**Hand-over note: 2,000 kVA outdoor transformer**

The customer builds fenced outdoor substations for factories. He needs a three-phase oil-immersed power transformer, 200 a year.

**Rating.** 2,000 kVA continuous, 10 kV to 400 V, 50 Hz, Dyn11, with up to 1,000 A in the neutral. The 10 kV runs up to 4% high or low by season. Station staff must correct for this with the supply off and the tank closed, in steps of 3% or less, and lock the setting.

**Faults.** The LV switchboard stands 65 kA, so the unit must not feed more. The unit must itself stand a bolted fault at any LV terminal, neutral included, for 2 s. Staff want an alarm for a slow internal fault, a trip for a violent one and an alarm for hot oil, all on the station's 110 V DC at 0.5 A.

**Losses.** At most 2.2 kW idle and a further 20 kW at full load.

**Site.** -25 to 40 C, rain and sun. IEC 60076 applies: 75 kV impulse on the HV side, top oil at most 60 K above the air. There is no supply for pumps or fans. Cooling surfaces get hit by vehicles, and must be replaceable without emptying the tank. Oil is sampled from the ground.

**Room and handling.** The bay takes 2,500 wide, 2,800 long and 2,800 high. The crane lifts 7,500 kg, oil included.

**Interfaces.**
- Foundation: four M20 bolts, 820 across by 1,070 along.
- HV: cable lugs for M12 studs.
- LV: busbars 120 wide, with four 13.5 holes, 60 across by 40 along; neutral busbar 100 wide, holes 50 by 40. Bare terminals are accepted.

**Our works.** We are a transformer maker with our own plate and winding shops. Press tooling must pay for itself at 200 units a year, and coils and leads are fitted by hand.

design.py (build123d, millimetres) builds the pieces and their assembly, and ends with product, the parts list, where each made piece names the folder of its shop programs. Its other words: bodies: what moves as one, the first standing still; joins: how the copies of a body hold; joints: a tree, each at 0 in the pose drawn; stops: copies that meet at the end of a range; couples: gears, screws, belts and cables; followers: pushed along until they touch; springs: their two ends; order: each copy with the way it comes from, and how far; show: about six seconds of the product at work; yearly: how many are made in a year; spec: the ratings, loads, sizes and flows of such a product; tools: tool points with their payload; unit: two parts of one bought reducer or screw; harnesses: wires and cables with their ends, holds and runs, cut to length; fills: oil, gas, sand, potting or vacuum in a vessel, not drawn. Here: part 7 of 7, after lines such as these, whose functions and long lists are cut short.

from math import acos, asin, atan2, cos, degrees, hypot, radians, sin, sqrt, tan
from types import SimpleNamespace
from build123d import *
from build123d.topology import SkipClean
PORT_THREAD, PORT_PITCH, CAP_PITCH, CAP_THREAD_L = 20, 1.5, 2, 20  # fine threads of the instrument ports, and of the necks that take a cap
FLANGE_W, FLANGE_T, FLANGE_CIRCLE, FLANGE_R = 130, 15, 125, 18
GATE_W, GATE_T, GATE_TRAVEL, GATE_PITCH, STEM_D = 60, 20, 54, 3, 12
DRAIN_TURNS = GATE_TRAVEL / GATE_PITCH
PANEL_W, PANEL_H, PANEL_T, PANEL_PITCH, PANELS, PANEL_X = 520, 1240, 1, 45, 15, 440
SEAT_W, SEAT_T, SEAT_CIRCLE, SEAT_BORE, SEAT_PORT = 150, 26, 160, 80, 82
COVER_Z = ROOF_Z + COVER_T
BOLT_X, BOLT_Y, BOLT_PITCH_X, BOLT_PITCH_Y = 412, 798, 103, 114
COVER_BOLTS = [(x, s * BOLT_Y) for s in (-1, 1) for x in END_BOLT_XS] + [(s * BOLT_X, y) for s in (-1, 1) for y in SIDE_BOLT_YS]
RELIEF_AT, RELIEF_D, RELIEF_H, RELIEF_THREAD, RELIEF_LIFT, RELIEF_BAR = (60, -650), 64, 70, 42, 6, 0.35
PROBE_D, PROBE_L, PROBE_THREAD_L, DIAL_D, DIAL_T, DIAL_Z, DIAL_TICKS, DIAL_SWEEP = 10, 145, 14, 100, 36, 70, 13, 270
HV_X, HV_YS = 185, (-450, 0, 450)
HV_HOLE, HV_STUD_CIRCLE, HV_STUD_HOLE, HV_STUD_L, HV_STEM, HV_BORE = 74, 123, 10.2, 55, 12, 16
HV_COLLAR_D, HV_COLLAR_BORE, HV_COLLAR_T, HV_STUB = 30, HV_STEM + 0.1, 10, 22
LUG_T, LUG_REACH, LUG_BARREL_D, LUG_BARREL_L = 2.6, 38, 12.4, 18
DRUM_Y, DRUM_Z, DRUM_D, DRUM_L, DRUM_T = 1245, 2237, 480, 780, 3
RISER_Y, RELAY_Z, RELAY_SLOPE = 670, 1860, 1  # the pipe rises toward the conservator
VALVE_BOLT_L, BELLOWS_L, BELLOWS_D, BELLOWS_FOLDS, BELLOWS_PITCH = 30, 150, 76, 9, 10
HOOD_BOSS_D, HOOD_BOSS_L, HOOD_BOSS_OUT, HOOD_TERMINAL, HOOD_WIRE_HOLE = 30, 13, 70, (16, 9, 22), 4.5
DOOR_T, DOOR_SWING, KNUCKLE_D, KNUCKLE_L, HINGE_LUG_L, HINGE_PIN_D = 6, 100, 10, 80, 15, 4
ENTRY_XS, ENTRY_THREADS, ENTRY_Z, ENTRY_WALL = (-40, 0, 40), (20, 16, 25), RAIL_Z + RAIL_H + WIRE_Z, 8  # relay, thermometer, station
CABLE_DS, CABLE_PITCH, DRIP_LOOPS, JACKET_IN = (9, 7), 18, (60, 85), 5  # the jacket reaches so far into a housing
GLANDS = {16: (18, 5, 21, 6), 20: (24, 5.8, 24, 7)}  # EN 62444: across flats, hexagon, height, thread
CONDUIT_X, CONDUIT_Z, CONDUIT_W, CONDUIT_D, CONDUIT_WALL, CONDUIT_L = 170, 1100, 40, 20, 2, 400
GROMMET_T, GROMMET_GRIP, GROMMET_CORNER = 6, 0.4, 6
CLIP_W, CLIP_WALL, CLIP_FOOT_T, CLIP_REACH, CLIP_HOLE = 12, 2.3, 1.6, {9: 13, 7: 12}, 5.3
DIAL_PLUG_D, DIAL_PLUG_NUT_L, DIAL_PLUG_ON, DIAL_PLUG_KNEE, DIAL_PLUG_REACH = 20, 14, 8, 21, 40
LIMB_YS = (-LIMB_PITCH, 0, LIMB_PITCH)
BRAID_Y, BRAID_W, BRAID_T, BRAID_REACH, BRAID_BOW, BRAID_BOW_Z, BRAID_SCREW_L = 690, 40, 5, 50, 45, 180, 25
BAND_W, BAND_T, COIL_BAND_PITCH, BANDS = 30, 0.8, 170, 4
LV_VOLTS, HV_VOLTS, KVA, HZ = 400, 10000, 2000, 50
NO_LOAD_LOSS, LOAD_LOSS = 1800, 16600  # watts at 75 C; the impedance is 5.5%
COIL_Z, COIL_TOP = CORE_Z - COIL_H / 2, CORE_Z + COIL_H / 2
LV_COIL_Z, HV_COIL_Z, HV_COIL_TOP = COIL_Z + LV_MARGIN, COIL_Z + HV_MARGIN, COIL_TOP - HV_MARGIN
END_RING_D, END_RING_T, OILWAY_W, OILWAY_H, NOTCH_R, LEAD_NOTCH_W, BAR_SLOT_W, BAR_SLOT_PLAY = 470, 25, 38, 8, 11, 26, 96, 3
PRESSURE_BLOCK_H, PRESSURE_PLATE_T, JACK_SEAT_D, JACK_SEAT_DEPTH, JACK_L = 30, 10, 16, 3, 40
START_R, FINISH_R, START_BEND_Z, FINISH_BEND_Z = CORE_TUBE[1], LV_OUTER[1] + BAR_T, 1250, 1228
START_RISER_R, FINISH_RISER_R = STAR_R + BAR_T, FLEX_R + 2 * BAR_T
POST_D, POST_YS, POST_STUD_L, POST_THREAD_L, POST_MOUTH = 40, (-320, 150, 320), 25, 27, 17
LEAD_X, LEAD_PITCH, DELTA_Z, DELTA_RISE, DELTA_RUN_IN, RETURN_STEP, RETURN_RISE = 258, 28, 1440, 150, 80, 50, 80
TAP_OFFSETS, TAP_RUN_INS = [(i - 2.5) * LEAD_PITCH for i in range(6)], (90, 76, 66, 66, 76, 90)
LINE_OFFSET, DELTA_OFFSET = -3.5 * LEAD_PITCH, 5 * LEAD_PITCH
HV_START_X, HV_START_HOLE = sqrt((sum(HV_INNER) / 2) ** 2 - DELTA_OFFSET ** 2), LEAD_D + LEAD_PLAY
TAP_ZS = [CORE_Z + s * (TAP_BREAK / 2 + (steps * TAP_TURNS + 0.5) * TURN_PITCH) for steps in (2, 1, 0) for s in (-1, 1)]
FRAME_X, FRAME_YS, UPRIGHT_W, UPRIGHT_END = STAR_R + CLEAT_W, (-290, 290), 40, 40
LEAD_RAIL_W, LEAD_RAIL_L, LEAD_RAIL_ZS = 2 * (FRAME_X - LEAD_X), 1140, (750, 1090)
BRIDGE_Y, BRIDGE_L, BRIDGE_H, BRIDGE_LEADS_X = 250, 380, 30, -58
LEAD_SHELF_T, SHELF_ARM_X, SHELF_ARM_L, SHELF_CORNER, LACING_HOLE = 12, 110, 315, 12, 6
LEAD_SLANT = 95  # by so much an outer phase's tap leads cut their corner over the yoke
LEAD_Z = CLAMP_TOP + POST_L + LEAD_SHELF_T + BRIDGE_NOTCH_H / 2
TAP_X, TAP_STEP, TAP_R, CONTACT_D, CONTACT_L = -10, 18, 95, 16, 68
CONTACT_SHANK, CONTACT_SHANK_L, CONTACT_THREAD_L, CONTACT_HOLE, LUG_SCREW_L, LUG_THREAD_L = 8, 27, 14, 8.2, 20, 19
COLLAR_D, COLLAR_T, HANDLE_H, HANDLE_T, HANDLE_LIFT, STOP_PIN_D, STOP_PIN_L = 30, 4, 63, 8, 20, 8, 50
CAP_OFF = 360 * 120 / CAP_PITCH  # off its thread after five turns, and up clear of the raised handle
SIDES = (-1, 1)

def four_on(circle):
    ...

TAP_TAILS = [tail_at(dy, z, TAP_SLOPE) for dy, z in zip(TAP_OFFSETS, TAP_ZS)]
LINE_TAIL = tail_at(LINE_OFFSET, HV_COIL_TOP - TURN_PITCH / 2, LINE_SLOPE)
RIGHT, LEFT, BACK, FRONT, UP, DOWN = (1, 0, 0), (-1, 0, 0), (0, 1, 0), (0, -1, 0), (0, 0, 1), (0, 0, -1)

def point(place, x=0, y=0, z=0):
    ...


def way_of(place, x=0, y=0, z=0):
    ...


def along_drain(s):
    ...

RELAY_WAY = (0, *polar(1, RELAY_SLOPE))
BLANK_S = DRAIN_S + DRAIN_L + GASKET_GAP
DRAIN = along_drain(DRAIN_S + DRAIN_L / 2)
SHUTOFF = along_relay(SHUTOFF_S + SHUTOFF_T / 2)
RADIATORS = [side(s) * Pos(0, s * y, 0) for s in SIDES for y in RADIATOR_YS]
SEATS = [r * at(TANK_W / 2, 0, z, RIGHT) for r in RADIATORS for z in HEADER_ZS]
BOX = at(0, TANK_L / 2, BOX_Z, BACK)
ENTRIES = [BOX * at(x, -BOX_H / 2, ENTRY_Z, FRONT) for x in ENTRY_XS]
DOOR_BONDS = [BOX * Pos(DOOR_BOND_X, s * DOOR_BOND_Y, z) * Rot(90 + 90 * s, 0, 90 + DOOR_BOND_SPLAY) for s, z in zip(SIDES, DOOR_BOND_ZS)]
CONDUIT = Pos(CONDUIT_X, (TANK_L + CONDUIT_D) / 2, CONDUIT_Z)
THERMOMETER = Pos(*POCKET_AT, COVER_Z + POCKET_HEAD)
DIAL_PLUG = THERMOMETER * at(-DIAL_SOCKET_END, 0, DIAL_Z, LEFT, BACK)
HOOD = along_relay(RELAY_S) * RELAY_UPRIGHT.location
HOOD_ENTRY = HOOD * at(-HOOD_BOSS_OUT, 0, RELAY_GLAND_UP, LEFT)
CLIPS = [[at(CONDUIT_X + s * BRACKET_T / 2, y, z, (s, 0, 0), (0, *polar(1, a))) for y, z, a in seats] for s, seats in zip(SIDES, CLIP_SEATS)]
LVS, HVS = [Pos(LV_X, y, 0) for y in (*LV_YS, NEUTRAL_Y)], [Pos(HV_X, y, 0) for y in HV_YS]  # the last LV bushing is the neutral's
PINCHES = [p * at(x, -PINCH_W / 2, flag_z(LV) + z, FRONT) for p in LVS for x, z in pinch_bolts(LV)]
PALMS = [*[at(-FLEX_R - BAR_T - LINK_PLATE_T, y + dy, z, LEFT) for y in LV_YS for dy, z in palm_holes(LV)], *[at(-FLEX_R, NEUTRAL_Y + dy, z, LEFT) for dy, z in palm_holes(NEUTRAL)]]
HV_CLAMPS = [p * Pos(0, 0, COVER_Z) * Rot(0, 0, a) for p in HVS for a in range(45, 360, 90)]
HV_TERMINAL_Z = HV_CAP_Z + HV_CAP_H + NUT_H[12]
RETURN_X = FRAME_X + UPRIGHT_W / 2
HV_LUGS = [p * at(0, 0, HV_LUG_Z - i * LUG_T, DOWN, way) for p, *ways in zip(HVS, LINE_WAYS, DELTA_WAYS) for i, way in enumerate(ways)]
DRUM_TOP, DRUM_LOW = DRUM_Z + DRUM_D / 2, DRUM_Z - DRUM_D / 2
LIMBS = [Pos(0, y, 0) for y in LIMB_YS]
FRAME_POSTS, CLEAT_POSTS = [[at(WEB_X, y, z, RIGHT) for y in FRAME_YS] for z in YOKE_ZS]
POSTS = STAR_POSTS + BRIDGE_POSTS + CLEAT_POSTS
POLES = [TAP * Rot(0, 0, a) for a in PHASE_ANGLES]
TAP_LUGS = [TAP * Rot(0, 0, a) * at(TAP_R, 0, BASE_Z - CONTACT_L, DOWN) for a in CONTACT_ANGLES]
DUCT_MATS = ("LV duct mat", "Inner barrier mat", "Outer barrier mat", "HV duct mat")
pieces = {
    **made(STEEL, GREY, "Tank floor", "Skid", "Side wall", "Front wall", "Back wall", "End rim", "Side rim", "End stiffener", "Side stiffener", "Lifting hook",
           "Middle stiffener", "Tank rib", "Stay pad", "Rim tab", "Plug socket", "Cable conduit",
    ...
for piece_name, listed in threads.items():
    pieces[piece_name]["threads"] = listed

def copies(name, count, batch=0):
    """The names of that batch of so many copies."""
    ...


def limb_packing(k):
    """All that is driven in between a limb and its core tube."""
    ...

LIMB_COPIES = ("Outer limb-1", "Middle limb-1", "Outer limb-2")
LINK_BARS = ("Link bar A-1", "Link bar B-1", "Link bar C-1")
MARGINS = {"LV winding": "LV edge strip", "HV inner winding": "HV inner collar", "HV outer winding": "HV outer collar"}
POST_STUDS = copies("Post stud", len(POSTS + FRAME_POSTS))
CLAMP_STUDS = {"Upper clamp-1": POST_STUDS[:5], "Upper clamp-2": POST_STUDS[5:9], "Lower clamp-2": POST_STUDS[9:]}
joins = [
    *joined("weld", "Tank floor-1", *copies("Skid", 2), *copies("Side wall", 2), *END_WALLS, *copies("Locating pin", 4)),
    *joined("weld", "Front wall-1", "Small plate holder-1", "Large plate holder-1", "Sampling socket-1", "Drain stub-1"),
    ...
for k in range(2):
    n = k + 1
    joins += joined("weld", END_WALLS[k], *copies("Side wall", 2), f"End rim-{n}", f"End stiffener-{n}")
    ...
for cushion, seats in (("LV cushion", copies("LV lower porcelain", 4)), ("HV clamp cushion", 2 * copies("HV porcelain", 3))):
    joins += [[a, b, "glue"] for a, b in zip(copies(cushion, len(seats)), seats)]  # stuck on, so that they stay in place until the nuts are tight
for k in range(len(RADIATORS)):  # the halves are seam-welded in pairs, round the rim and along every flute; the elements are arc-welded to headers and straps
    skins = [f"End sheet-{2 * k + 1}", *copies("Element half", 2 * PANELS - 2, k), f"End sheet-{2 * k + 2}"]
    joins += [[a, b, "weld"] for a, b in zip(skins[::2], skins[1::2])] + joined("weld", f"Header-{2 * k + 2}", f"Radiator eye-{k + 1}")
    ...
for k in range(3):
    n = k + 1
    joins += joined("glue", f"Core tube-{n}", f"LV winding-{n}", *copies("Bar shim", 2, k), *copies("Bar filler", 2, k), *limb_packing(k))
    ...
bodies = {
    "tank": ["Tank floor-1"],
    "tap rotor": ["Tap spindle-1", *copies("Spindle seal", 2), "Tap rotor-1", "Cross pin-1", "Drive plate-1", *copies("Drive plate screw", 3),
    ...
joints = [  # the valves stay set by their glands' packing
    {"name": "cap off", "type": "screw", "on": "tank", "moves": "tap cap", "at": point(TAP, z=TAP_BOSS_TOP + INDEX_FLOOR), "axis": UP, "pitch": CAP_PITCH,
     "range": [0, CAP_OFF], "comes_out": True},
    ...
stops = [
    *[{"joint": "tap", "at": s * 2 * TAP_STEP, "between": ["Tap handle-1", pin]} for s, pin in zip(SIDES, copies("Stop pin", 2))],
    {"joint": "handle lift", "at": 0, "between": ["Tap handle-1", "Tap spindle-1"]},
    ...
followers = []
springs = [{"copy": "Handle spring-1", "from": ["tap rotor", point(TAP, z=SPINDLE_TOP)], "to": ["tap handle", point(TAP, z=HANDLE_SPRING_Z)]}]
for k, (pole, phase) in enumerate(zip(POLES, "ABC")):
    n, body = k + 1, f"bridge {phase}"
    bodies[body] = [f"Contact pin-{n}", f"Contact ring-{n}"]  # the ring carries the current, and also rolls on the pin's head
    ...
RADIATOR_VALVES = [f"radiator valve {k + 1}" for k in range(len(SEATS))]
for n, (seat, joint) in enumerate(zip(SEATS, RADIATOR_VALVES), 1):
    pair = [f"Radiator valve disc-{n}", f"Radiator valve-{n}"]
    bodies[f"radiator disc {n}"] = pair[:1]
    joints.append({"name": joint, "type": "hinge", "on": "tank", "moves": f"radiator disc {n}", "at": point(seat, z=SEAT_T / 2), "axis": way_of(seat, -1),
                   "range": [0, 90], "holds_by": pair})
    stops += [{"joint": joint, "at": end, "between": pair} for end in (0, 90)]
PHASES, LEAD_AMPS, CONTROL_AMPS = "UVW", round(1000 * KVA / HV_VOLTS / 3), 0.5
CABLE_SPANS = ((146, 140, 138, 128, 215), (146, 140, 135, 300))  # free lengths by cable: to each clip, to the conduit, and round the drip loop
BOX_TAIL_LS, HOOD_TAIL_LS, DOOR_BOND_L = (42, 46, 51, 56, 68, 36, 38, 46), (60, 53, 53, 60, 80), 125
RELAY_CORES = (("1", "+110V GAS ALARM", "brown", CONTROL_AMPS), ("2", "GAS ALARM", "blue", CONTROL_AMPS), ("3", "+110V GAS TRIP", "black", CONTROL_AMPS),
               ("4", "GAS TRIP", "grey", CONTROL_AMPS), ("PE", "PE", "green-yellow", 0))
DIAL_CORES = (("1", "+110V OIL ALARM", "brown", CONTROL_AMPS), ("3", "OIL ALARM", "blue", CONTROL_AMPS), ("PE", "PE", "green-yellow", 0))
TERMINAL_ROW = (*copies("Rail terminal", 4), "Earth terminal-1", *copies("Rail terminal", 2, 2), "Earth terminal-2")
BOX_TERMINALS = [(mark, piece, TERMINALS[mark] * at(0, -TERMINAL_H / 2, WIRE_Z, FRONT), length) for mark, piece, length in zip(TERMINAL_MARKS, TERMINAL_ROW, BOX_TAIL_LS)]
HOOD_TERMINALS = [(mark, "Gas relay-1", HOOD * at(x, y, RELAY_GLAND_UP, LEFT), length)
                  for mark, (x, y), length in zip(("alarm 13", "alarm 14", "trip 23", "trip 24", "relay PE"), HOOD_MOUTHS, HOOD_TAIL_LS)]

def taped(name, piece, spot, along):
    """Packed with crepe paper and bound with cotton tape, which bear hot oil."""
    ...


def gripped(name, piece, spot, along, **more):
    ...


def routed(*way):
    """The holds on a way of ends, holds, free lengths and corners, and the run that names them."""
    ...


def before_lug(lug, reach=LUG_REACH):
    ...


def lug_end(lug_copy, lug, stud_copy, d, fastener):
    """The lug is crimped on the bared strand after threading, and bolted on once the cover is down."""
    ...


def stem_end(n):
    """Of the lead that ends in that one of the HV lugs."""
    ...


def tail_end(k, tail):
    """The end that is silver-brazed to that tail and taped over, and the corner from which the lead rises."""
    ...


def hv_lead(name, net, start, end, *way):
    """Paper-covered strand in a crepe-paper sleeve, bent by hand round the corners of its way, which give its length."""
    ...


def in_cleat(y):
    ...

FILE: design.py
def tap_lead(k, i):
    """Up through rails and cleat; from an outer phase over its shelf and under its bridge; then to the lug under its contact."""
    n, s, y, lug = 6 * k + i + 1, k - 1, LIMB_YS[k] + TAP_OFFSETS[i], TAP_LUGS[6 * k + i]
    start, foot = tail_end(k, TAP_TAILS[i])
    end = lug_end(f"Tap lug-{n}", lug, f"Fixed contact-{n}", CONTACT_SHANK, f"Tap lug screw-{n}")
    rails = [taped(f"rail {j}", f"Lead rail-{j}", (LEAD_X, y, z), UP) for j, z in enumerate(LEAD_RAIL_ZS, 1) if z > TAP_ZS[i]]
    over = [(LEAD_X, y, end["at"][2])]
    if s:
        lane, slant, j = BRIDGE_LEADS_X - s * TAP_OFFSETS[i], LEAD_SLANT + s * TAP_OFFSETS[i] / 2, SIDES.index(s) + 1
        over = [(LEAD_X, y, LEAD_Z), taped("shelf", f"Lead shelf-{j}", (SHELF_ARM_X, y, LEAD_Z), LEFT), (lane + slant, y, LEAD_Z), (lane, y - s * slant, LEAD_Z),
                gripped("bridge", f"Lead bridge-{j}", (lane, s * BRIDGE_Y, LEAD_Z), (0, -s, 0), after="Bridge bolt-4"), (lane, s * (BRIDGE_Y - POST_D), LEAD_Z)]
    return hv_lead(f"Tap lead {PHASES[k]}{i + 1}", f"HV {PHASES[k]} TAP {i + 1}", start, end, foot, *rails, in_cleat(y), *over, before_lug(lug, TAP_RUN_INS[i]))


def line_lead(k):
    """From the winding's end to its own bushing; the last bend takes up the hangers' play."""
    y, end = LIMB_YS[k] + LINE_OFFSET, stem_end(2 * k)
    start, foot = tail_end(k, LINE_TAIL)
    return hv_lead(f"Line lead {PHASES[k]}", f"HV {PHASES[k]}", start, end, foot, in_cleat(y), (LEAD_X, y, end["at"][2]))


def delta_lead(k):
    """The winder brazes it to the strip's start. It goes to the next phase's bushing; the last one runs back to the first through the tube."""
    y, z, to = LIMB_YS[k] + DELTA_OFFSET, COIL_TOP + END_RING_T, (k + 1) % 3
    start, end = {"on": f"HV inner winding-{k + 1}", "by": "lead", "at": point(LIMBS[k], HV_START_X, DELTA_OFFSET, HV_COIL_TOP), "out": UP}, stem_end(2 * to + 1)
    levels = (DELTA_Z, end["at"][2])
    if to:
        across = [*[(LEAD_X, HV_YS[to] - DELTA_RISE, level) for level in levels], before_lug(HV_LUGS[2 * to + 1], DELTA_RUN_IN)]
    else:
        tube = [taped(f"tube {j}", "Lead tube-1", (RETURN_X, tube_y, DELTA_Z), FRONT) for j, tube_y in enumerate(FRAME_YS[::-1], 1)]
        across = [(RETURN_X, y - RETURN_STEP, DELTA_Z), *tube, *[(RETURN_X, HV_YS[to] + RETURN_RISE, level) for level in levels]]
    return hv_lead(f"Delta lead {PHASES[k]}", f"HV {PHASES[to]}", start, end, (*start["at"][:2], z), (LEAD_X, y, z), in_cleat(y), (LEAD_X, y, DELTA_Z), *across)


def fanned_out(name, entry, wall, cores, terminals):
    """Ends, runs and wires where the jacket ends behind an entry, and each core goes in a ferrule to its terminal."""
    ends = {name: {"by": "strip", "at": point(entry, z=-wall - JACKET_IN), "along": way_of(entry, z=-1)}}
    runs, wires = [], []
    for (pin, net, colour, amps), (mark, piece, mouth, length) in zip(cores, terminals):
        ends[mark] = {"on": piece, "by": "ferrule", "at": point(mouth), "out": way_of(mouth, z=1), "fitted_in_place": True}
        runs.append([name, length, mark])
        wires.append([net, f"{name}.{pin}", f"{mark}.1", f"1.5 mm2 {colour}", amps])
    return ends, runs, wires


def control_cable(k, name, cores, terminals, clip, gland_copy, head, far_ends, far_runs=(), far_wires=()):
    """From the head of its way down the bracket and the conduit, and in a drip loop up into the box. The grommets are threaded on loose, and then pressed home."""
    d, (*clip_spans, last_span, loop), grip = CABLE_DS[k], CABLE_SPANS[k], GLANDS[ENTRY_THREADS[k]][2] / 2
    top, foot = [point(CONDUIT, SIDES[k] * CABLE_PITCH / 2, 0, z) for z in (CONDUIT_L - GROMMET_T / 2, GROMMET_T / 2)]
    entry, clipped = point(ENTRIES[k], z=grip), []
    for n, (span, place) in enumerate(zip(clip_spans, CLIPS[k]), 1):
        clipped += [span, gripped(f"clip {n}", f"{clip}-{n}", point(place, z=d / 2 + CLIP_WALL), way_of(place, y=-1), after="Clip screw-5")]
    upper_holds, upper = routed(*head, *clipped, last_span, gripped("conduit top", "Conduit grommet-2", top, DOWN, after="Conduit grommet-2"))
    lower_holds, lower = routed(gripped("conduit foot", "Conduit grommet-1", foot, DOWN, after="Conduit grommet-1"),
                                loop, *[(x, y, CONDUIT_Z - DRIP_LOOPS[k]) for x, y, _ in (foot, entry)],
                                gripped("box gland", gland_copy, entry, UP), grip + ENTRY_WALL + JACKET_IN, "box")
    ends, runs, wires = fanned_out("box", ENTRIES[k], ENTRY_WALL, cores, terminals)
    return {"name": name, "after": "Cable gland-2", "ends": {**far_ends, **ends}, "holds": {**upper_holds, **lower_holds},
            "runs": [upper, {"via": ["conduit top", CONDUIT_L - GROMMET_T, "conduit foot"], "in": "Cable conduit-1"}, lower, *far_runs, *runs], "wires": [*far_wires, *wires],
            "cables": [{"kind": f"{len(cores)}x1.5 cross-linked 125 C oil-proof outdoor cable", "d": d, "from": head[0], "to": "box",
                        "cores": [[net, pin, pin, colour, amps] for pin, net, colour, amps in cores]}]}


def relay_cable():
    """Under the relay's lid, where they lie by hot metal, the live cores wear silicone sleeves of their own colours."""
    grip = GLANDS[ENTRY_THREADS[0]][2] / 2
    head = ["relay", JACKET_IN + HOOD_BOSS_L + grip, gripped("relay gland", "Cable gland-2", point(HOOD_ENTRY, z=grip), RIGHT)]
    ends, runs, wires = fanned_out("relay", HOOD_ENTRY, HOOD_BOSS_L, RELAY_CORES, HOOD_TERMINALS)
    sleeved = [{"via": run, "cover": f"{colour} sleeve"} if amps else run for run, (_, _, colour, amps) in zip(runs, RELAY_CORES)]
    return control_cable(0, "Relay cable", RELAY_CORES, BOX_TERMINALS[:5], "Cable clip", "Cable gland-1", head, ends, sleeved, wires)


def thermometer_cable():
    """It is unplugged before the thermometer is unscrewed or the cover lifted; the plug's contacts are female, as the supply comes from the box."""
    plug = {"on": "Thermometer-1", "drawn": "Thermometer plug-1", "by": "M12 power 3", "at": point(DIAL_PLUG, DIAL_PLUG_REACH, 0, DIAL_PLUG_KNEE), "out": LEFT, "exit": BACK,
            "after": "Thermometer plug-1"}
    return control_cable(1, "Thermometer cable", DIAL_CORES, BOX_TERMINALS[5:], "Small cable clip", "Small cable gland-1", ["plug"], {"plug": plug})


def door_bond():
    """It lies along the hinge, in a bow that opens out with the door."""
    ends = {name: {"on": piece, "by": "ring M5", "at": point(seat), "out": way_of(seat, 1), "row": way_of(seat, z=1)}
            for name, piece, seat in zip(("box", "door"), ("Terminal box-1", "Box door-1"), DOOR_BONDS)}
    return {"name": "Door bond", "after": "Bond screw-1", "ends": ends, "runs": [["box", DOOR_BOND_L, "door"]], "wires": [["PE", "box.1", "door.1", "2.5 mm2 flex green-yellow"]]}


harnesses = [*[tap_lead(k, i) for k in range(3) for i in range(6)], *map(line_lead, range(3)), *map(delta_lead, range(3)), relay_cable(), thermometer_cable(), door_bond()]


# ---------------------------------------------------------------- Order of assembly

def names_of(what):
    return [what] if isinstance(what, str) else list(what)


def lay(what):
    return {"put": names_of(what)}


def put(what, way, travel):
    return {"put": names_of(what), "from": list(way), "travel": travel}


def bring(what, *moves):
    return {"put": names_of(what), "path": [list(move) for move in moves]}


def group(name, *steps):
    return {"group": name, "steps": list(steps)}


def side_wall_steps(k, out):
    """Valves and pads are welded on while the wall lies flat, where the torch reaches every seam."""
    valves = [put(pair, out, 100) for pair in zip(copies("Radiator valve", 6, k), copies("Radiator valve disc", 6, k))]
    return [group(f"side wall {k + 1}", lay(f"Side wall-{k + 1}"), *valves, put(copies("Stay pad", 2, k), [-v for v in out], 50)), put(f"@side wall {k + 1}", out, 250)]


def radiator_steps(k):
    place = RADIATORS[k]
    out = way_of(place, 1)
    skins = [f"End sheet-{2 * k + 1}", *copies("Element half", 2 * PANELS - 2, k), f"End sheet-{2 * k + 2}"]
    elements = [f"element {k + 1}.{i + 1}" for i in range(PANELS)]
    return [
        *[group(name, lay(a), put(b, out, 20)) for name, a, b in zip(elements, skins[::2], skins[1::2])],
        group(f"radiator {k + 1}", lay(f"Header-{2 * k + 1}"), *[put(f"@{name}", UP, 1400) for name in elements], put(f"Header-{2 * k + 2}", UP, 100),
              put(copies("Radiator flange", 2, k), way_of(place, -1), 30), put(copies("Header cap", 2, k), out, 30),
              put(f"Radiator eye-{k + 1}", UP, 60), *[put(copies("Radiator strap", 3, 2 * k + i), way_of(place, 0, s), 30) for i, s in enumerate(SIDES)],
              *[put(f"{name}-{2 * k + n}", way, 40) for name in ("Plug socket", "Plug ring", "Header plug") for n, way in ((1, DOWN), (2, UP))]),
    ]


def radiator_mounting(k):
    """The nuts are brought in over or under the elements, and along the gap behind the first; a ring crowfoot on a long bar tightens them."""
    out = way_of(RADIATORS[k], 1)
    steps = [put(copies("Radiator stud", 8, k), out, 200), put(copies("Radiator gasket", 2, k), out, 200), put(f"@radiator {k + 1}", out, 800)]
    for seat, level in zip((2 * k, 2 * k + 1), SIDES):
        for nut, (x, y) in zip(copies("Radiator nut", 4, seat), four_on(SEAT_CIRCLE)):
            moves = ((0, 0, 18), (x, 0, 0), (0, level * 70 - y, 0), (0, 0, 750))
            steps.append(bring(nut, *[way_of(SEATS[seat], *move) for move in moves]))
    return steps


def wound(*names):
    return {"put": list(names), "in_place": "wound"}


def coil_steps(k):
    """All is wound on the core tube. The winder welds the foil's ends to their bars clear of the paper; the upper end ring is threaded over the bars' cranks.
    The first mat goes in half-way through the foil, though listed after it"""
    n = k + 1
    mats = [wound(f"{mat}-{n}") for mat in DUCT_MATS]
    lv, inner, outer = [[wound(f"{pack}-{n}"), wound(*copies(margin, 2, k))] for pack, margin in MARGINS.items()]
    return [group(f"coil {n}", lay(f"Core tube-{n}"), put(copies("Bar shim", 2, k), LEFT, 100), put(f"Start bar-{n}", LEFT, 100), put(copies("Bar filler", 2, k), LEFT, 160),
                  *lv, mats[0], put(f"Finish bar-{n}", LEFT, 100), mats[1], wound(f"Barrier tube-{n}"), mats[2], *inner, mats[3], *outer,
                  wound(*copies("Coil band", BANDS, k)), put(f"Lower end ring-{n}", DOWN, 30),
                  bring(f"Upper end ring-{n}", (0, 0, 1), (FINISH_R - FINISH_RISER_R, 0, 0), (0, 0, 400))),
            group(f"link {n}", lay(LINK_BARS[k]), put(f"Phase link-{n}", RIGHT, 30))]


def lv_bushing_steps():
    names = lambda part: copies(f"LV {part}", len(LVS))
    return [put(names("gasket"), UP, 300), put(names("porcelain"), UP, 300), put(names("cushion"), DOWN, 200), put(names("lower porcelain"), DOWN, 200),
            put(names("collar cushion"), DOWN, 200), put(names("stem"), DOWN, 400), *[put(names(part), UP, 250) for part in ("seal", "cap cushion", "cap", "stem nut")],
            put([*copies("LV flag", 3), "Neutral flag-1"], UP, 250)]


def yoke_stud_steps(k):
    return [put(copies("Stud tube", 2, k), RIGHT, 450), put(copies("Yoke stud", 4, k), RIGHT, 450), put(copies("Stud insulator", 2, k), RIGHT, 160),
            put(copies("Yoke washer", 2, k), LEFT, 160), put(copies("Yoke washer", 2, k + 2), RIGHT, 160),
            put(copies("Yoke nut", 4, 2 * k), LEFT, 160), put(copies("Yoke nut", 4, 2 * k + 1), RIGHT, 160)]


def on_posts(names, places):
    """Each comes along the axis of its post."""
    return [put(name, way_of(place, z=1), 160) for name, place in zip(names, places)]


def under_rim(name):
    outs = [(0, y, 0) if abs(y) == BOLT_Y else (x, 0, 0) for x, y in COVER_BOLTS]
    return [bring([f"{name}-{n}" for n, way in enumerate(outs, 1) if way == out], (0, 0, -22), out) for out in sorted(set(outs))]


def flange_nuts(names, place, off, spread=0.5):
    """Each nut comes from the side, and runs onto its bolt from so far off."""
    return [bring(name, way_of(place, z=off), way_of(place, x / 2, spread * y), way_of(place, 3 * x)) for name, (x, y) in zip(names, four_on(FLANGE_CIRCLE))]


RELAY_BACK = [-v for v in RELAY_WAY]
STUD_STEPS = dict(zip(POST_STUDS, on_posts(POST_STUDS, POSTS + FRAME_POSTS)))
order = [  # the active part is dried before tanking, and the oil goes in last; these have no steps
    lay("Tank floor-1"), put(copies("Skid", 2), DOWN, 50), put(copies("Locating pin", 4), UP, 50),
    *[step for k, way in enumerate((LEFT, RIGHT)) for step in side_wall_steps(k, way)], put("Front wall-1", FRONT, 50), put("Back wall-1", BACK, 50),
    *[put(names, way, 250) for k, way in enumerate((LEFT, RIGHT))
      for names in (f"Side rim-{k + 1}", copies("Tank rib", 2, k), [*copies("Side stiffener", 2, k), f"Middle stiffener-{k + 1}"])],
    put(["End rim-1", "End stiffener-1"], FRONT, 100), put(["End rim-2", "End stiffener-2"], BACK, 100), put("Rim tab-1", FRONT, 100),
    put(copies("Lifting hook", 2), LEFT, 250), put(copies("Lifting hook", 2, 1), RIGHT, 250),
    put("Earth boss-1", LEFT, 250), put("Earth boss-2", RIGHT, 250),
    put(["Small plate holder-1", "Large plate holder-1", "Sampling socket-1", "Drain stub-1"], FRONT, 100), put("Pipe flange-1", FRONT, 100),
    put(["Left arm-1", "Right arm-1", *copies("Box stud", 2), "Cable conduit-1", "Cable bracket-1"], BACK, 100), put(copies("Arm gusset", 2), BACK, 700),

    # Core and coils. Shop straps hold a limb's sheets together, and come off as its coil goes down; wedges and rods then clamp them.
    *[step for k in range(3) for step in coil_steps(k)],
    group("star bar", lay("Star bar-1"), put("Neutral link-1", RIGHT, 30)),
    *[group(f"foot {k + 1}", lay(f"Core foot-{k + 1}"), put(copies("Foot block", 2, k), UP, 30), put(f"Foot pad-{k + 1}", UP, 80)) for k in range(2)],
    *[group(f"{clamp} with studs", lay(clamp), *map(STUD_STEPS.get, studs)) for clamp, studs in CLAMP_STUDS.items()],
    group("lead frame", lay("Lead rail-1"), put(copies("Frame upright", 2), RIGHT, 30), put("Lead rail-2", LEFT, 50), put(copies("Lead rail bolt", 4), RIGHT, 100),
          put(copies("Lead rail nut", 4), LEFT, 30), put("Lead tube-1", BACK, 950)),
    group("tap rotor", lay("Drive plate-1"), *[put(f"Contact {part}-{n}", way_of(pole, 1), 50) for n, pole in enumerate(POLES, 1) for part in ("spring", "pin")],
          *[bring(f"Contact ring-{n}", way_of(pole, 1), (0, 0, 30)) for n, pole in enumerate(POLES, 1)],
          put("Tap rotor-1", UP, 30), put(copies("Drive plate screw", 3), DOWN, 50)),
    group("tap base", lay("Tap base-1"), put(copies("Fixed contact", 18), DOWN, 40), put(copies("Contact nut", 18), UP, 50)),
    group("tap spindle", lay("Tap spindle-1"), put("Spindle seal-2", DOWN, 80), put("Spindle seal-1", DOWN, 80)),
    group("index ring", lay("Index ring-1"), put(copies("Stop pin", 2), UP, 50)),
    *[group(f"HV stem {n}", lay(f"HV stem-{n}"), put(f"HV collar-{n}", DOWN, 50)) for n in (1, 2, 3)],
    group("cover", lay("Cover-1"), put("Bushing plate-1", UP, 30), put([*copies("Hanger boss", 4), *copies("HV stud", 12), "Earth boss-3"], DOWN, 60),
          put([*copies("Cover eye", 4), "Relief socket-1", "Thermometer pocket-1", "Tap boss-1", "Padlock eye-1", "Tank riser-1"], UP, 200),
          put("Tank run-1", UP, 100), put("Pipe flange-2", RELAY_WAY, 100),
          put("@tap base", DOWN, 150), put("Tap base dowel-1", DOWN, 150), put(copies("Tap base washer", 3), DOWN, 150), put(copies("Tap base screw", 3), DOWN, 150),
          put("@tap spindle", UP, 350), put("@tap rotor", DOWN, 150),
          put("Cross pin-1", FRONT, 900), put("@index ring", UP, 250), put(copies("Index screw", 2), UP, 250), put("Tap handle-1", UP, 250),
          put("Handle spring-1", UP, 250), put("Handle washer-1", UP, 250), put("Handle screw-1", UP, 250),
          *lv_bushing_steps(),
          *[bring(copies("Pinch washer", len(PINCHES), k), (0, 10 * s, 0), (-250, 0, 0)) for k, s in enumerate(SIDES)],
          bring(copies("Pinch bolt", len(PINCHES)), (0, -55, 0), (-250, 0, 0)), bring(copies("Pinch nut", len(PINCHES)), (0, 20, 0), (-250, 0, 0)),
          put(copies("HV gasket", 3), UP, 400), put(copies("HV porcelain", 3), UP, 450),
          *[bring(copies("HV clamp cushion", 3, k), (0, 0, 24), (s * 58, 0, 0), (0, 0, 350)) for k, s in enumerate(SIDES)],
          *[bring(claw, (0, 0, 22), way_of(place, 30), (0, 0, 350)) for claw, place in zip(copies("HV clamp", 12), HV_CLAMPS)],
          *[bring(nut, (0, 0, 13), (x / 2, y / 2, 0), (0, 0, 350)) for nut, (x, y) in zip(copies("HV clamp nut", 12), 3 * four_on(HV_STUD_CIRCLE))],
          put(copies("HV collar cushion", 3), DOWN, 80), *[put(f"@HV stem {n}", DOWN, 400) for n in (1, 2, 3)],
          *[put(copies(name, 3), UP, 200) for name in ("HV seal", "HV cap cushion", "HV cap", "HV cap nut")],
          *[put(copies(name, 3, k), UP, 200) for name in ("HV terminal washer", "HV terminal nut") for k in range(2)],
          put(copies("Hanger rod", 4), DOWN, 150), put(copies("Hanger nut", 4), DOWN, 80)),
    group("active part", lay("Yoke-1"), put(LIMB_COPIES, UP, 300),
          put("Clamp liner-1", LEFT, 30), put("Clamp liner-2", RIGHT, 30), put("Lower clamp-1", LEFT, 30), put("@Lower clamp-2 with studs", RIGHT, 30),
          *yoke_stud_steps(0), put(copies("Step bar", 2), DOWN, 100), put("@foot 1", DOWN, 80), put("@foot 2", DOWN, 80),
          *[bring(copies("Foot bolt", 4)[k::2], (0, 0, 40), (s * 150, 0, 0)) for k, s in enumerate(SIDES)],
          put([*copies("Coil block", 6), *copies("Yoke barrier", 2)], UP, 1150), *[put(f"@coil {n}", UP, 1100) for n in (1, 2, 3)],
          *[put(limb_packing(k), UP, 1100) for k in range(3)], put(copies("Phase barrier", 2), UP, 1100),
          put([*copies("Pressure block", 12), *copies("Yoke barrier", 2, 1)], UP, 400), put(copies("Pressure plate", 12), UP, 400), put("Yoke-2", UP, 400),
          put(copies("Tie rod", 8), UP, 1200), put(copies("Tie rod sleeve", 8), UP, 1200),
          *[bring(liner, (10 * s, 0, 0), (0, 0, 300)) for s, liner in zip(SIDES, copies("Clamp liner", 2, 1))],
          put("@Upper clamp-1 with studs", UP, 300), put("@Upper clamp-2 with studs", UP, 300), put("Earth strip-1", UP, 150), *yoke_stud_steps(1),
          *[bring(copies("Tie rod nut", 4, 2 * j + k), (0, 0, 25 * t), (s * 150, 0, 0)) for j, t in enumerate(SIDES) for k, s in enumerate(SIDES)],
          *[bring(copies(name, 6, k), (0, 0, JACK_L), (s * 150, 0, 0)) for name in ("Jack nut", "Jack screw") for k, s in enumerate(SIDES)],
          put("Earth strip bolt-1", UP, 100),
          *on_posts(copies("Support post", len(POSTS)), POSTS), put(copies("Frame post", 2), RIGHT, 160), put("@star bar", UP, 220),
          put(copies("Star bar bolt", 3), LEFT, 100), *[put(f"@link {n}", UP, 220) for n in (1, 2, 3)],
          put(copies("Bar packer", 6), LEFT, 80), bring(copies("Bar spacer", 3), (0, 160, 0), (-80, 0, 0)),
          put(copies("Bar cleat", 3), LEFT, 60), put(copies("Brace nut", 6), UP, 320), put(copies("Brace bolt", 6), LEFT, 120),
          put(copies("Link tie", 3), UP, 320), *[put(copies("Link tie nut", 3, k), UP, 320) for k in range(2)], put(copies("Link tie bolt", 6), LEFT, 120),
          put("Neutral cleat-1", UP, 320), bring("Neutral barrier-1", (0, -130, 0), (0, 0, 320)), put(copies("Neutral cleat bolt", 2), LEFT, 160),
          bring(copies("Neutral cleat nut", 2), (26, 0, 0), (0, 0, 320)),
          put("Lead cleat-1", RIGHT, 80), put("@lead frame", RIGHT, 80), put([*copies("Cleat bolt", 2), *copies("Frame bolt", 2)], RIGHT, 140),
          put(copies("Lead shelf", 2), UP, 120), put(copies("Lead bridge", 2), UP, 120), put(copies("Bridge bolt", 4), UP, 140),
          put(copies("Core stay", 4), UP, 220), put(copies("Stay bolt", 8), UP, 220),
          *[bring(copies("Stay nut", 4, k), (0, 0, -20), (s * 200, 0, 0)) for k, s in enumerate(SIDES)],
          put(copies("Hanger spring", 4), UP, 200), put("@cover", UP, 300),
          put("Earth braid-1", BACK, 200), bring("Braid bolt-1", (45, 0, 0), (0, 200, 0)), bring("Braid nut-1", (-30, 0, 0), (0, 200, 0)),
          bring("Braid screw-1", (0, 0, -BRAID_SCREW_L), (0, 200, 0)),
          *[bring(copies("Hanger nut", 2, 2 + k), (0, 0, -30), (s * 35, 0, 0), (0, 0, 15), (s * 285, 0, 0)) for k, s in enumerate(SIDES)],
          put(copies("Link plate", 3), LEFT, 280), bring("Link plate-4", (5, 0, 0), (0, 90, 0), (-300, 0, 0)),

          put(copies("Palm bolt", len(PALMS)), LEFT, 280), bring(copies("Palm nut", len(PALMS)), (20, 0, 0), (0, 90, 0), (-300, 0, 0)),
          *[bring(copies(name, len(TAP_LUGS)), (0, 0, -30), (600, 0, 0)) for name in ("Tap lug", "Tap lug screw")],
          *[bring(names, (0, 0, -drop), (300, 0, 0))
            for names, drop in ((copies("Lead lug", 6)[::2], HV_STUB + 1), (copies("Lead lug", 6)[1::2], HV_STUB), (copies("Lug nut", 3), HV_STUB - LUG_T))]),

    # Tanking
    put("Cover gasket-1", UP, 30), put([*copies("End gasket stop", 2), *copies("Side gasket stop", 2)], UP, 30), put("@active part", UP, 1600),
    put("Bonding strap-1", BACK, 800), put(copies("Cover bolt", len(COVER_BOLTS)), UP, 60), *under_rim("Cover nut"),

    # Radiators
    *[step for k in range(len(RADIATORS)) for step in radiator_steps(k) + radiator_mounting(k)],
    *[put(copies(name, count, k), way, 30) for k, way in enumerate((LEFT, RIGHT)) for name, count in (("Tie bar", 2), ("Tie bar screw", 6))],

    # Relay and conservator
    group("conservator", lay("Drum-1"), put("Air pipe-1", DOWN, 500), put(["Drum riser-1", "Drum nipple-2"], DOWN, 150),
          put(["Filler neck-1", "Drum nipple-1", *copies("Drum eye", 2)], UP, 50), put("Gauge end-1", LEFT, 30), put("Plain end-1", RIGHT, 30),
          put("Drum run-1", RELAY_BACK, 350), put("Pipe bellows-1", RELAY_BACK, 250), put("Pipe flange-3", RELAY_BACK, 150),
          put(copies("Saddle", 2), DOWN, 350), put(copies("Saddle foot", 2), DOWN, 30), put("Cross plate-1", BACK, 80),
          put("Pipe gasket-5", RELAY_BACK, 100), put(["Conservator valve-1", "Conservator valve disc-1"], RELAY_BACK, 100),
          *flange_nuts(copies("Valve bolt", 4), SHUTOFF, VALVE_BOLT_L + 1, 0)),
    put("Pipe gasket-3", RELAY_WAY, 700), put("Gas relay-1", RELAY_WAY, 700), bring(copies("Relay bolt", 4), [200 * v for v in RELAY_BACK], (0, 0, 300)),
    *flange_nuts(copies("Relay nut", 4), SHUTOFF, 19, 0),
    put("Pipe gasket-4", RELAY_WAY, 500), put("@conservator", RELAY_WAY, 550), *flange_nuts(copies("Valve bolt", 4, 1), SHUTOFF, -VALVE_BOLT_L - 1, 0),
    *[bring(copies("Saddle bolt", 4, k), (0, 0, 40), (-50 * s, 0, 0), (0, 500, 0)) for k, s in enumerate(SIDES)], put(copies("Saddle nut", 8), DOWN, 30),
    put(copies("Gauge ring", 2), LEFT, 50), put("Level gauge-1", LEFT, 50), put(["Filler cap-1", "Nipple cap-1"], UP, 50), put(["Nipple cap-2", "Breather-1"], DOWN, 50),

    # Valves and instruments
    put("Pipe gasket-1", FRONT, 100), put(["Drain valve-1", "Drain gate-1", "Drain wheel-1"], FRONT, 100),
    *flange_nuts(copies("Drain bolt", 4), DRAIN, 46), *flange_nuts(copies("Drain nut", 4), DRAIN, -14),
    put("Pipe gasket-2", FRONT, 30), put("Drain blank-1", FRONT, 30), put(copies("Blank bolt", 4), FRONT, 50), *flange_nuts(copies("Blank nut", 4), DRAIN, -16),
    put("Sampling ring-1", FRONT, 200), put("Sampling valve-1", FRONT, 200),
    put("Earth washer-1", LEFT, 50), put("Earth bolt-1", LEFT, 50), put("Earth washer-2", RIGHT, 50), put("Earth bolt-2", RIGHT, 50), put("Relief gasket-1", UP, 100),
    put(["Relief valve-1", "Relief plunger-1"], UP, 100), {**bring("Thermometer-1", (0, 0, PROBE_THREAD_L + 1), (0, 0, 400)), "lead": PORT_PITCH, "at": point(THERMOMETER)},
    put("Cap seal-1", UP, 350), put("Tap cap-1", UP, 350),

    group("terminal row", lay("Terminal rail-1"), *[put(name, LEFT, 100) for name in ("End stop-1", *TERMINAL_ROW)]),
    group("terminal box", lay("Terminal box-1"), put("@terminal row", BACK, 80), put(copies("Rail screw", 2), BACK, 90),
          put(["Cable gland-1", "Small cable gland-1", "Entry plug-1"], DOWN, 30)),
    put("@terminal box", BACK, 800), *[bring(nut, way_of(BOX, z=20), way_of(BOX, 15 * s), way_of(BOX, z=800)) for s, nut in zip(SIDES, copies("Box nut", 2))],
    put("Cable gland-2", RIGHT, 400), put("Conduit grommet-1", DOWN, 30), put("Conduit grommet-2", UP, 30),
    bring("Thermometer plug-1", (-30, 0, 0), (0, 0, 400)), put(copies("Cable clip", 3), LEFT, 30), put(copies("Small cable clip", 2), RIGHT, 30),
    put(copies("Clip screw", 3), LEFT, 30), put(copies("Clip screw", 5)[3:], RIGHT, 30), put("Relay lid-1", way_of(HOOD, z=1), 100), put("Bond screw-1", BACK, 40),
    group("box door", lay(["Box door-1", "Box latch-1"]), put("Bond screw-2", FRONT, 30)), put("@box door", BACK, 40),
]

product = {  # it stands on its skids up to a tilt of 34 degrees; the site's foundation bolts keep it from sliding
    "name": "Oil-immersed power transformer, 2000 kVA, 10 / 0.4 kV",
    "yearly": 200,
    "pieces": pieces,
    "bodies": bodies,
    "joins": joins,
    "joints": joints,
    "stops": stops,
    "couples": [{"follows": "gate", "drive": "drain", "ratio": GATE_PITCH / 360, "between": ["Drain gate-1", "Drain wheel-1"], "unit": True}],
    "followers": followers,
    "springs": springs,
    "harnesses": harnesses,
    "order": order,
    # From the inlet to the air pipe the conservator takes a swell of 9%: mean oil from -25 to 91 C. It is filled to 55 litres at 20 C.
    "fills": [{"in": "Tank floor-1", "of": "mineral oil", "litres": 1110}, {"in": "Drum-1", "of": "mineral oil", "litres": 55},  # one body of oil, at 20 C
              *[{"in": f"Header-{2 * k + 1}", "of": "mineral oil", "litres": 59} for k in range(len(RADIATORS))]],
    "show": [
        {"move": {"cap off": CAP_OFF}, "seconds": 0.5}, {"move": {"handle lift": HANDLE_LIFT}, "seconds": 0.2},
        {"move": {"tap": 2 * TAP_STEP}, "seconds": 0.5}, {"move": {"tap": -2 * TAP_STEP}, "seconds": 1},
        {"move": {"handle lift": 0}, "seconds": 0.2}, {"move": {"cap off": 0}, "seconds": 0.5},
        {"move": {"relief": RELIEF_LIFT}, "seconds": 0.2}, {"move": {"relief": 0}, "seconds": 0.2},
        {"move": {joint: 90 for joint in ["conservator valve", *RADIATOR_VALVES]}, "seconds": 0.6},
        {"move": {"box latch": 90}, "seconds": 0.2}, {"move": {"box door": DOOR_SWING}, "seconds": 0.5},
        {"move": {"drain": DRAIN_TURNS * 360}, "seconds": 1.8, "steady": True},
    ],
    "spec": {
        "grams": 6_000_000,
        "volts": HV_VOLTS, "amps": round(1000 * KVA / HV_VOLTS / sqrt(3)), "hz": HZ, "bil_kv": 75, "watts_lost": NO_LOAD_LOSS + LOAD_LOSS, "cooling": "ONAN",
        "ka": 54,  # withstood for 2 s; a short circuit at the LV terminals draws 52
        "ip": "IP00",  # the terminals are bare: it stands in a fenced bay
        "swap": {"pull": UP, "grip": "Lifting hook-1", "release": "foundation bolts and terminal bolts", "live": False, "tools": True},
        "loads": [  # relief pressure; half the crane's 7500 kg on a hook; the bushings' working cantilever loads to IEC 60137
            {"in": "Tank floor-1", "bar": RELIEF_BAR}, {"on": "Lifting hook-1", "newtons": 37000, "way": UP},
            {"on": "LV flag-1", "newtons": 1575, "way": LEFT}, {"on": "HV stem-1", "newtons": 500, "way": RIGHT, "at": point(HVS[0], z=HV_TERMINAL_Z)},
        ],
        "flows": [
            {"of": "mineral oil", "bar": RELIEF_BAR, "in": point(along_drain(5)), "out": point(along_drain(BLANK_S - 10)),
             "open": {"drain": DRAIN_TURNS * 360}, "shut": {"drain": 0}, "bore": 40},
            {"of": "mineral oil", "bar": RELIEF_BAR, "in": [0, RISER_Y, COVER_Z + 10], "out": [0, DRUM_Y, DRUM_LOW],
             "open": {"conservator valve": 0}, "shut": {"conservator valve": 90}, "bore": 18},  # on each side of the open disc
        ],
        "mates": [
            ["Radiator flange-1", "radiator"], ["Radiator valve-1", "radiator seat"],
            ["LV porcelain-1", "bushing 1/3150"], ["HV porcelain-1", "bushing 24/250"],
            ["Bushing plate-1", "tank hole 1/3150", point(LVS[0], z=COVER_Z), UP], ["Bushing plate-1", "tank hole 1/3150", point(LVS[3], z=COVER_Z), UP],
            ["Cover-1", "tank hole 24/250", point(HVS[0], z=COVER_Z), UP],
            ["LV flag-1", "bar end 120"], ["Neutral flag-1", "bar end 100"], ["HV stem-1", "stud M12"], ["Lead lug-1", "lug M12"],
            ["Terminal rail-1", "DIN rail"],
        ],
    },
}
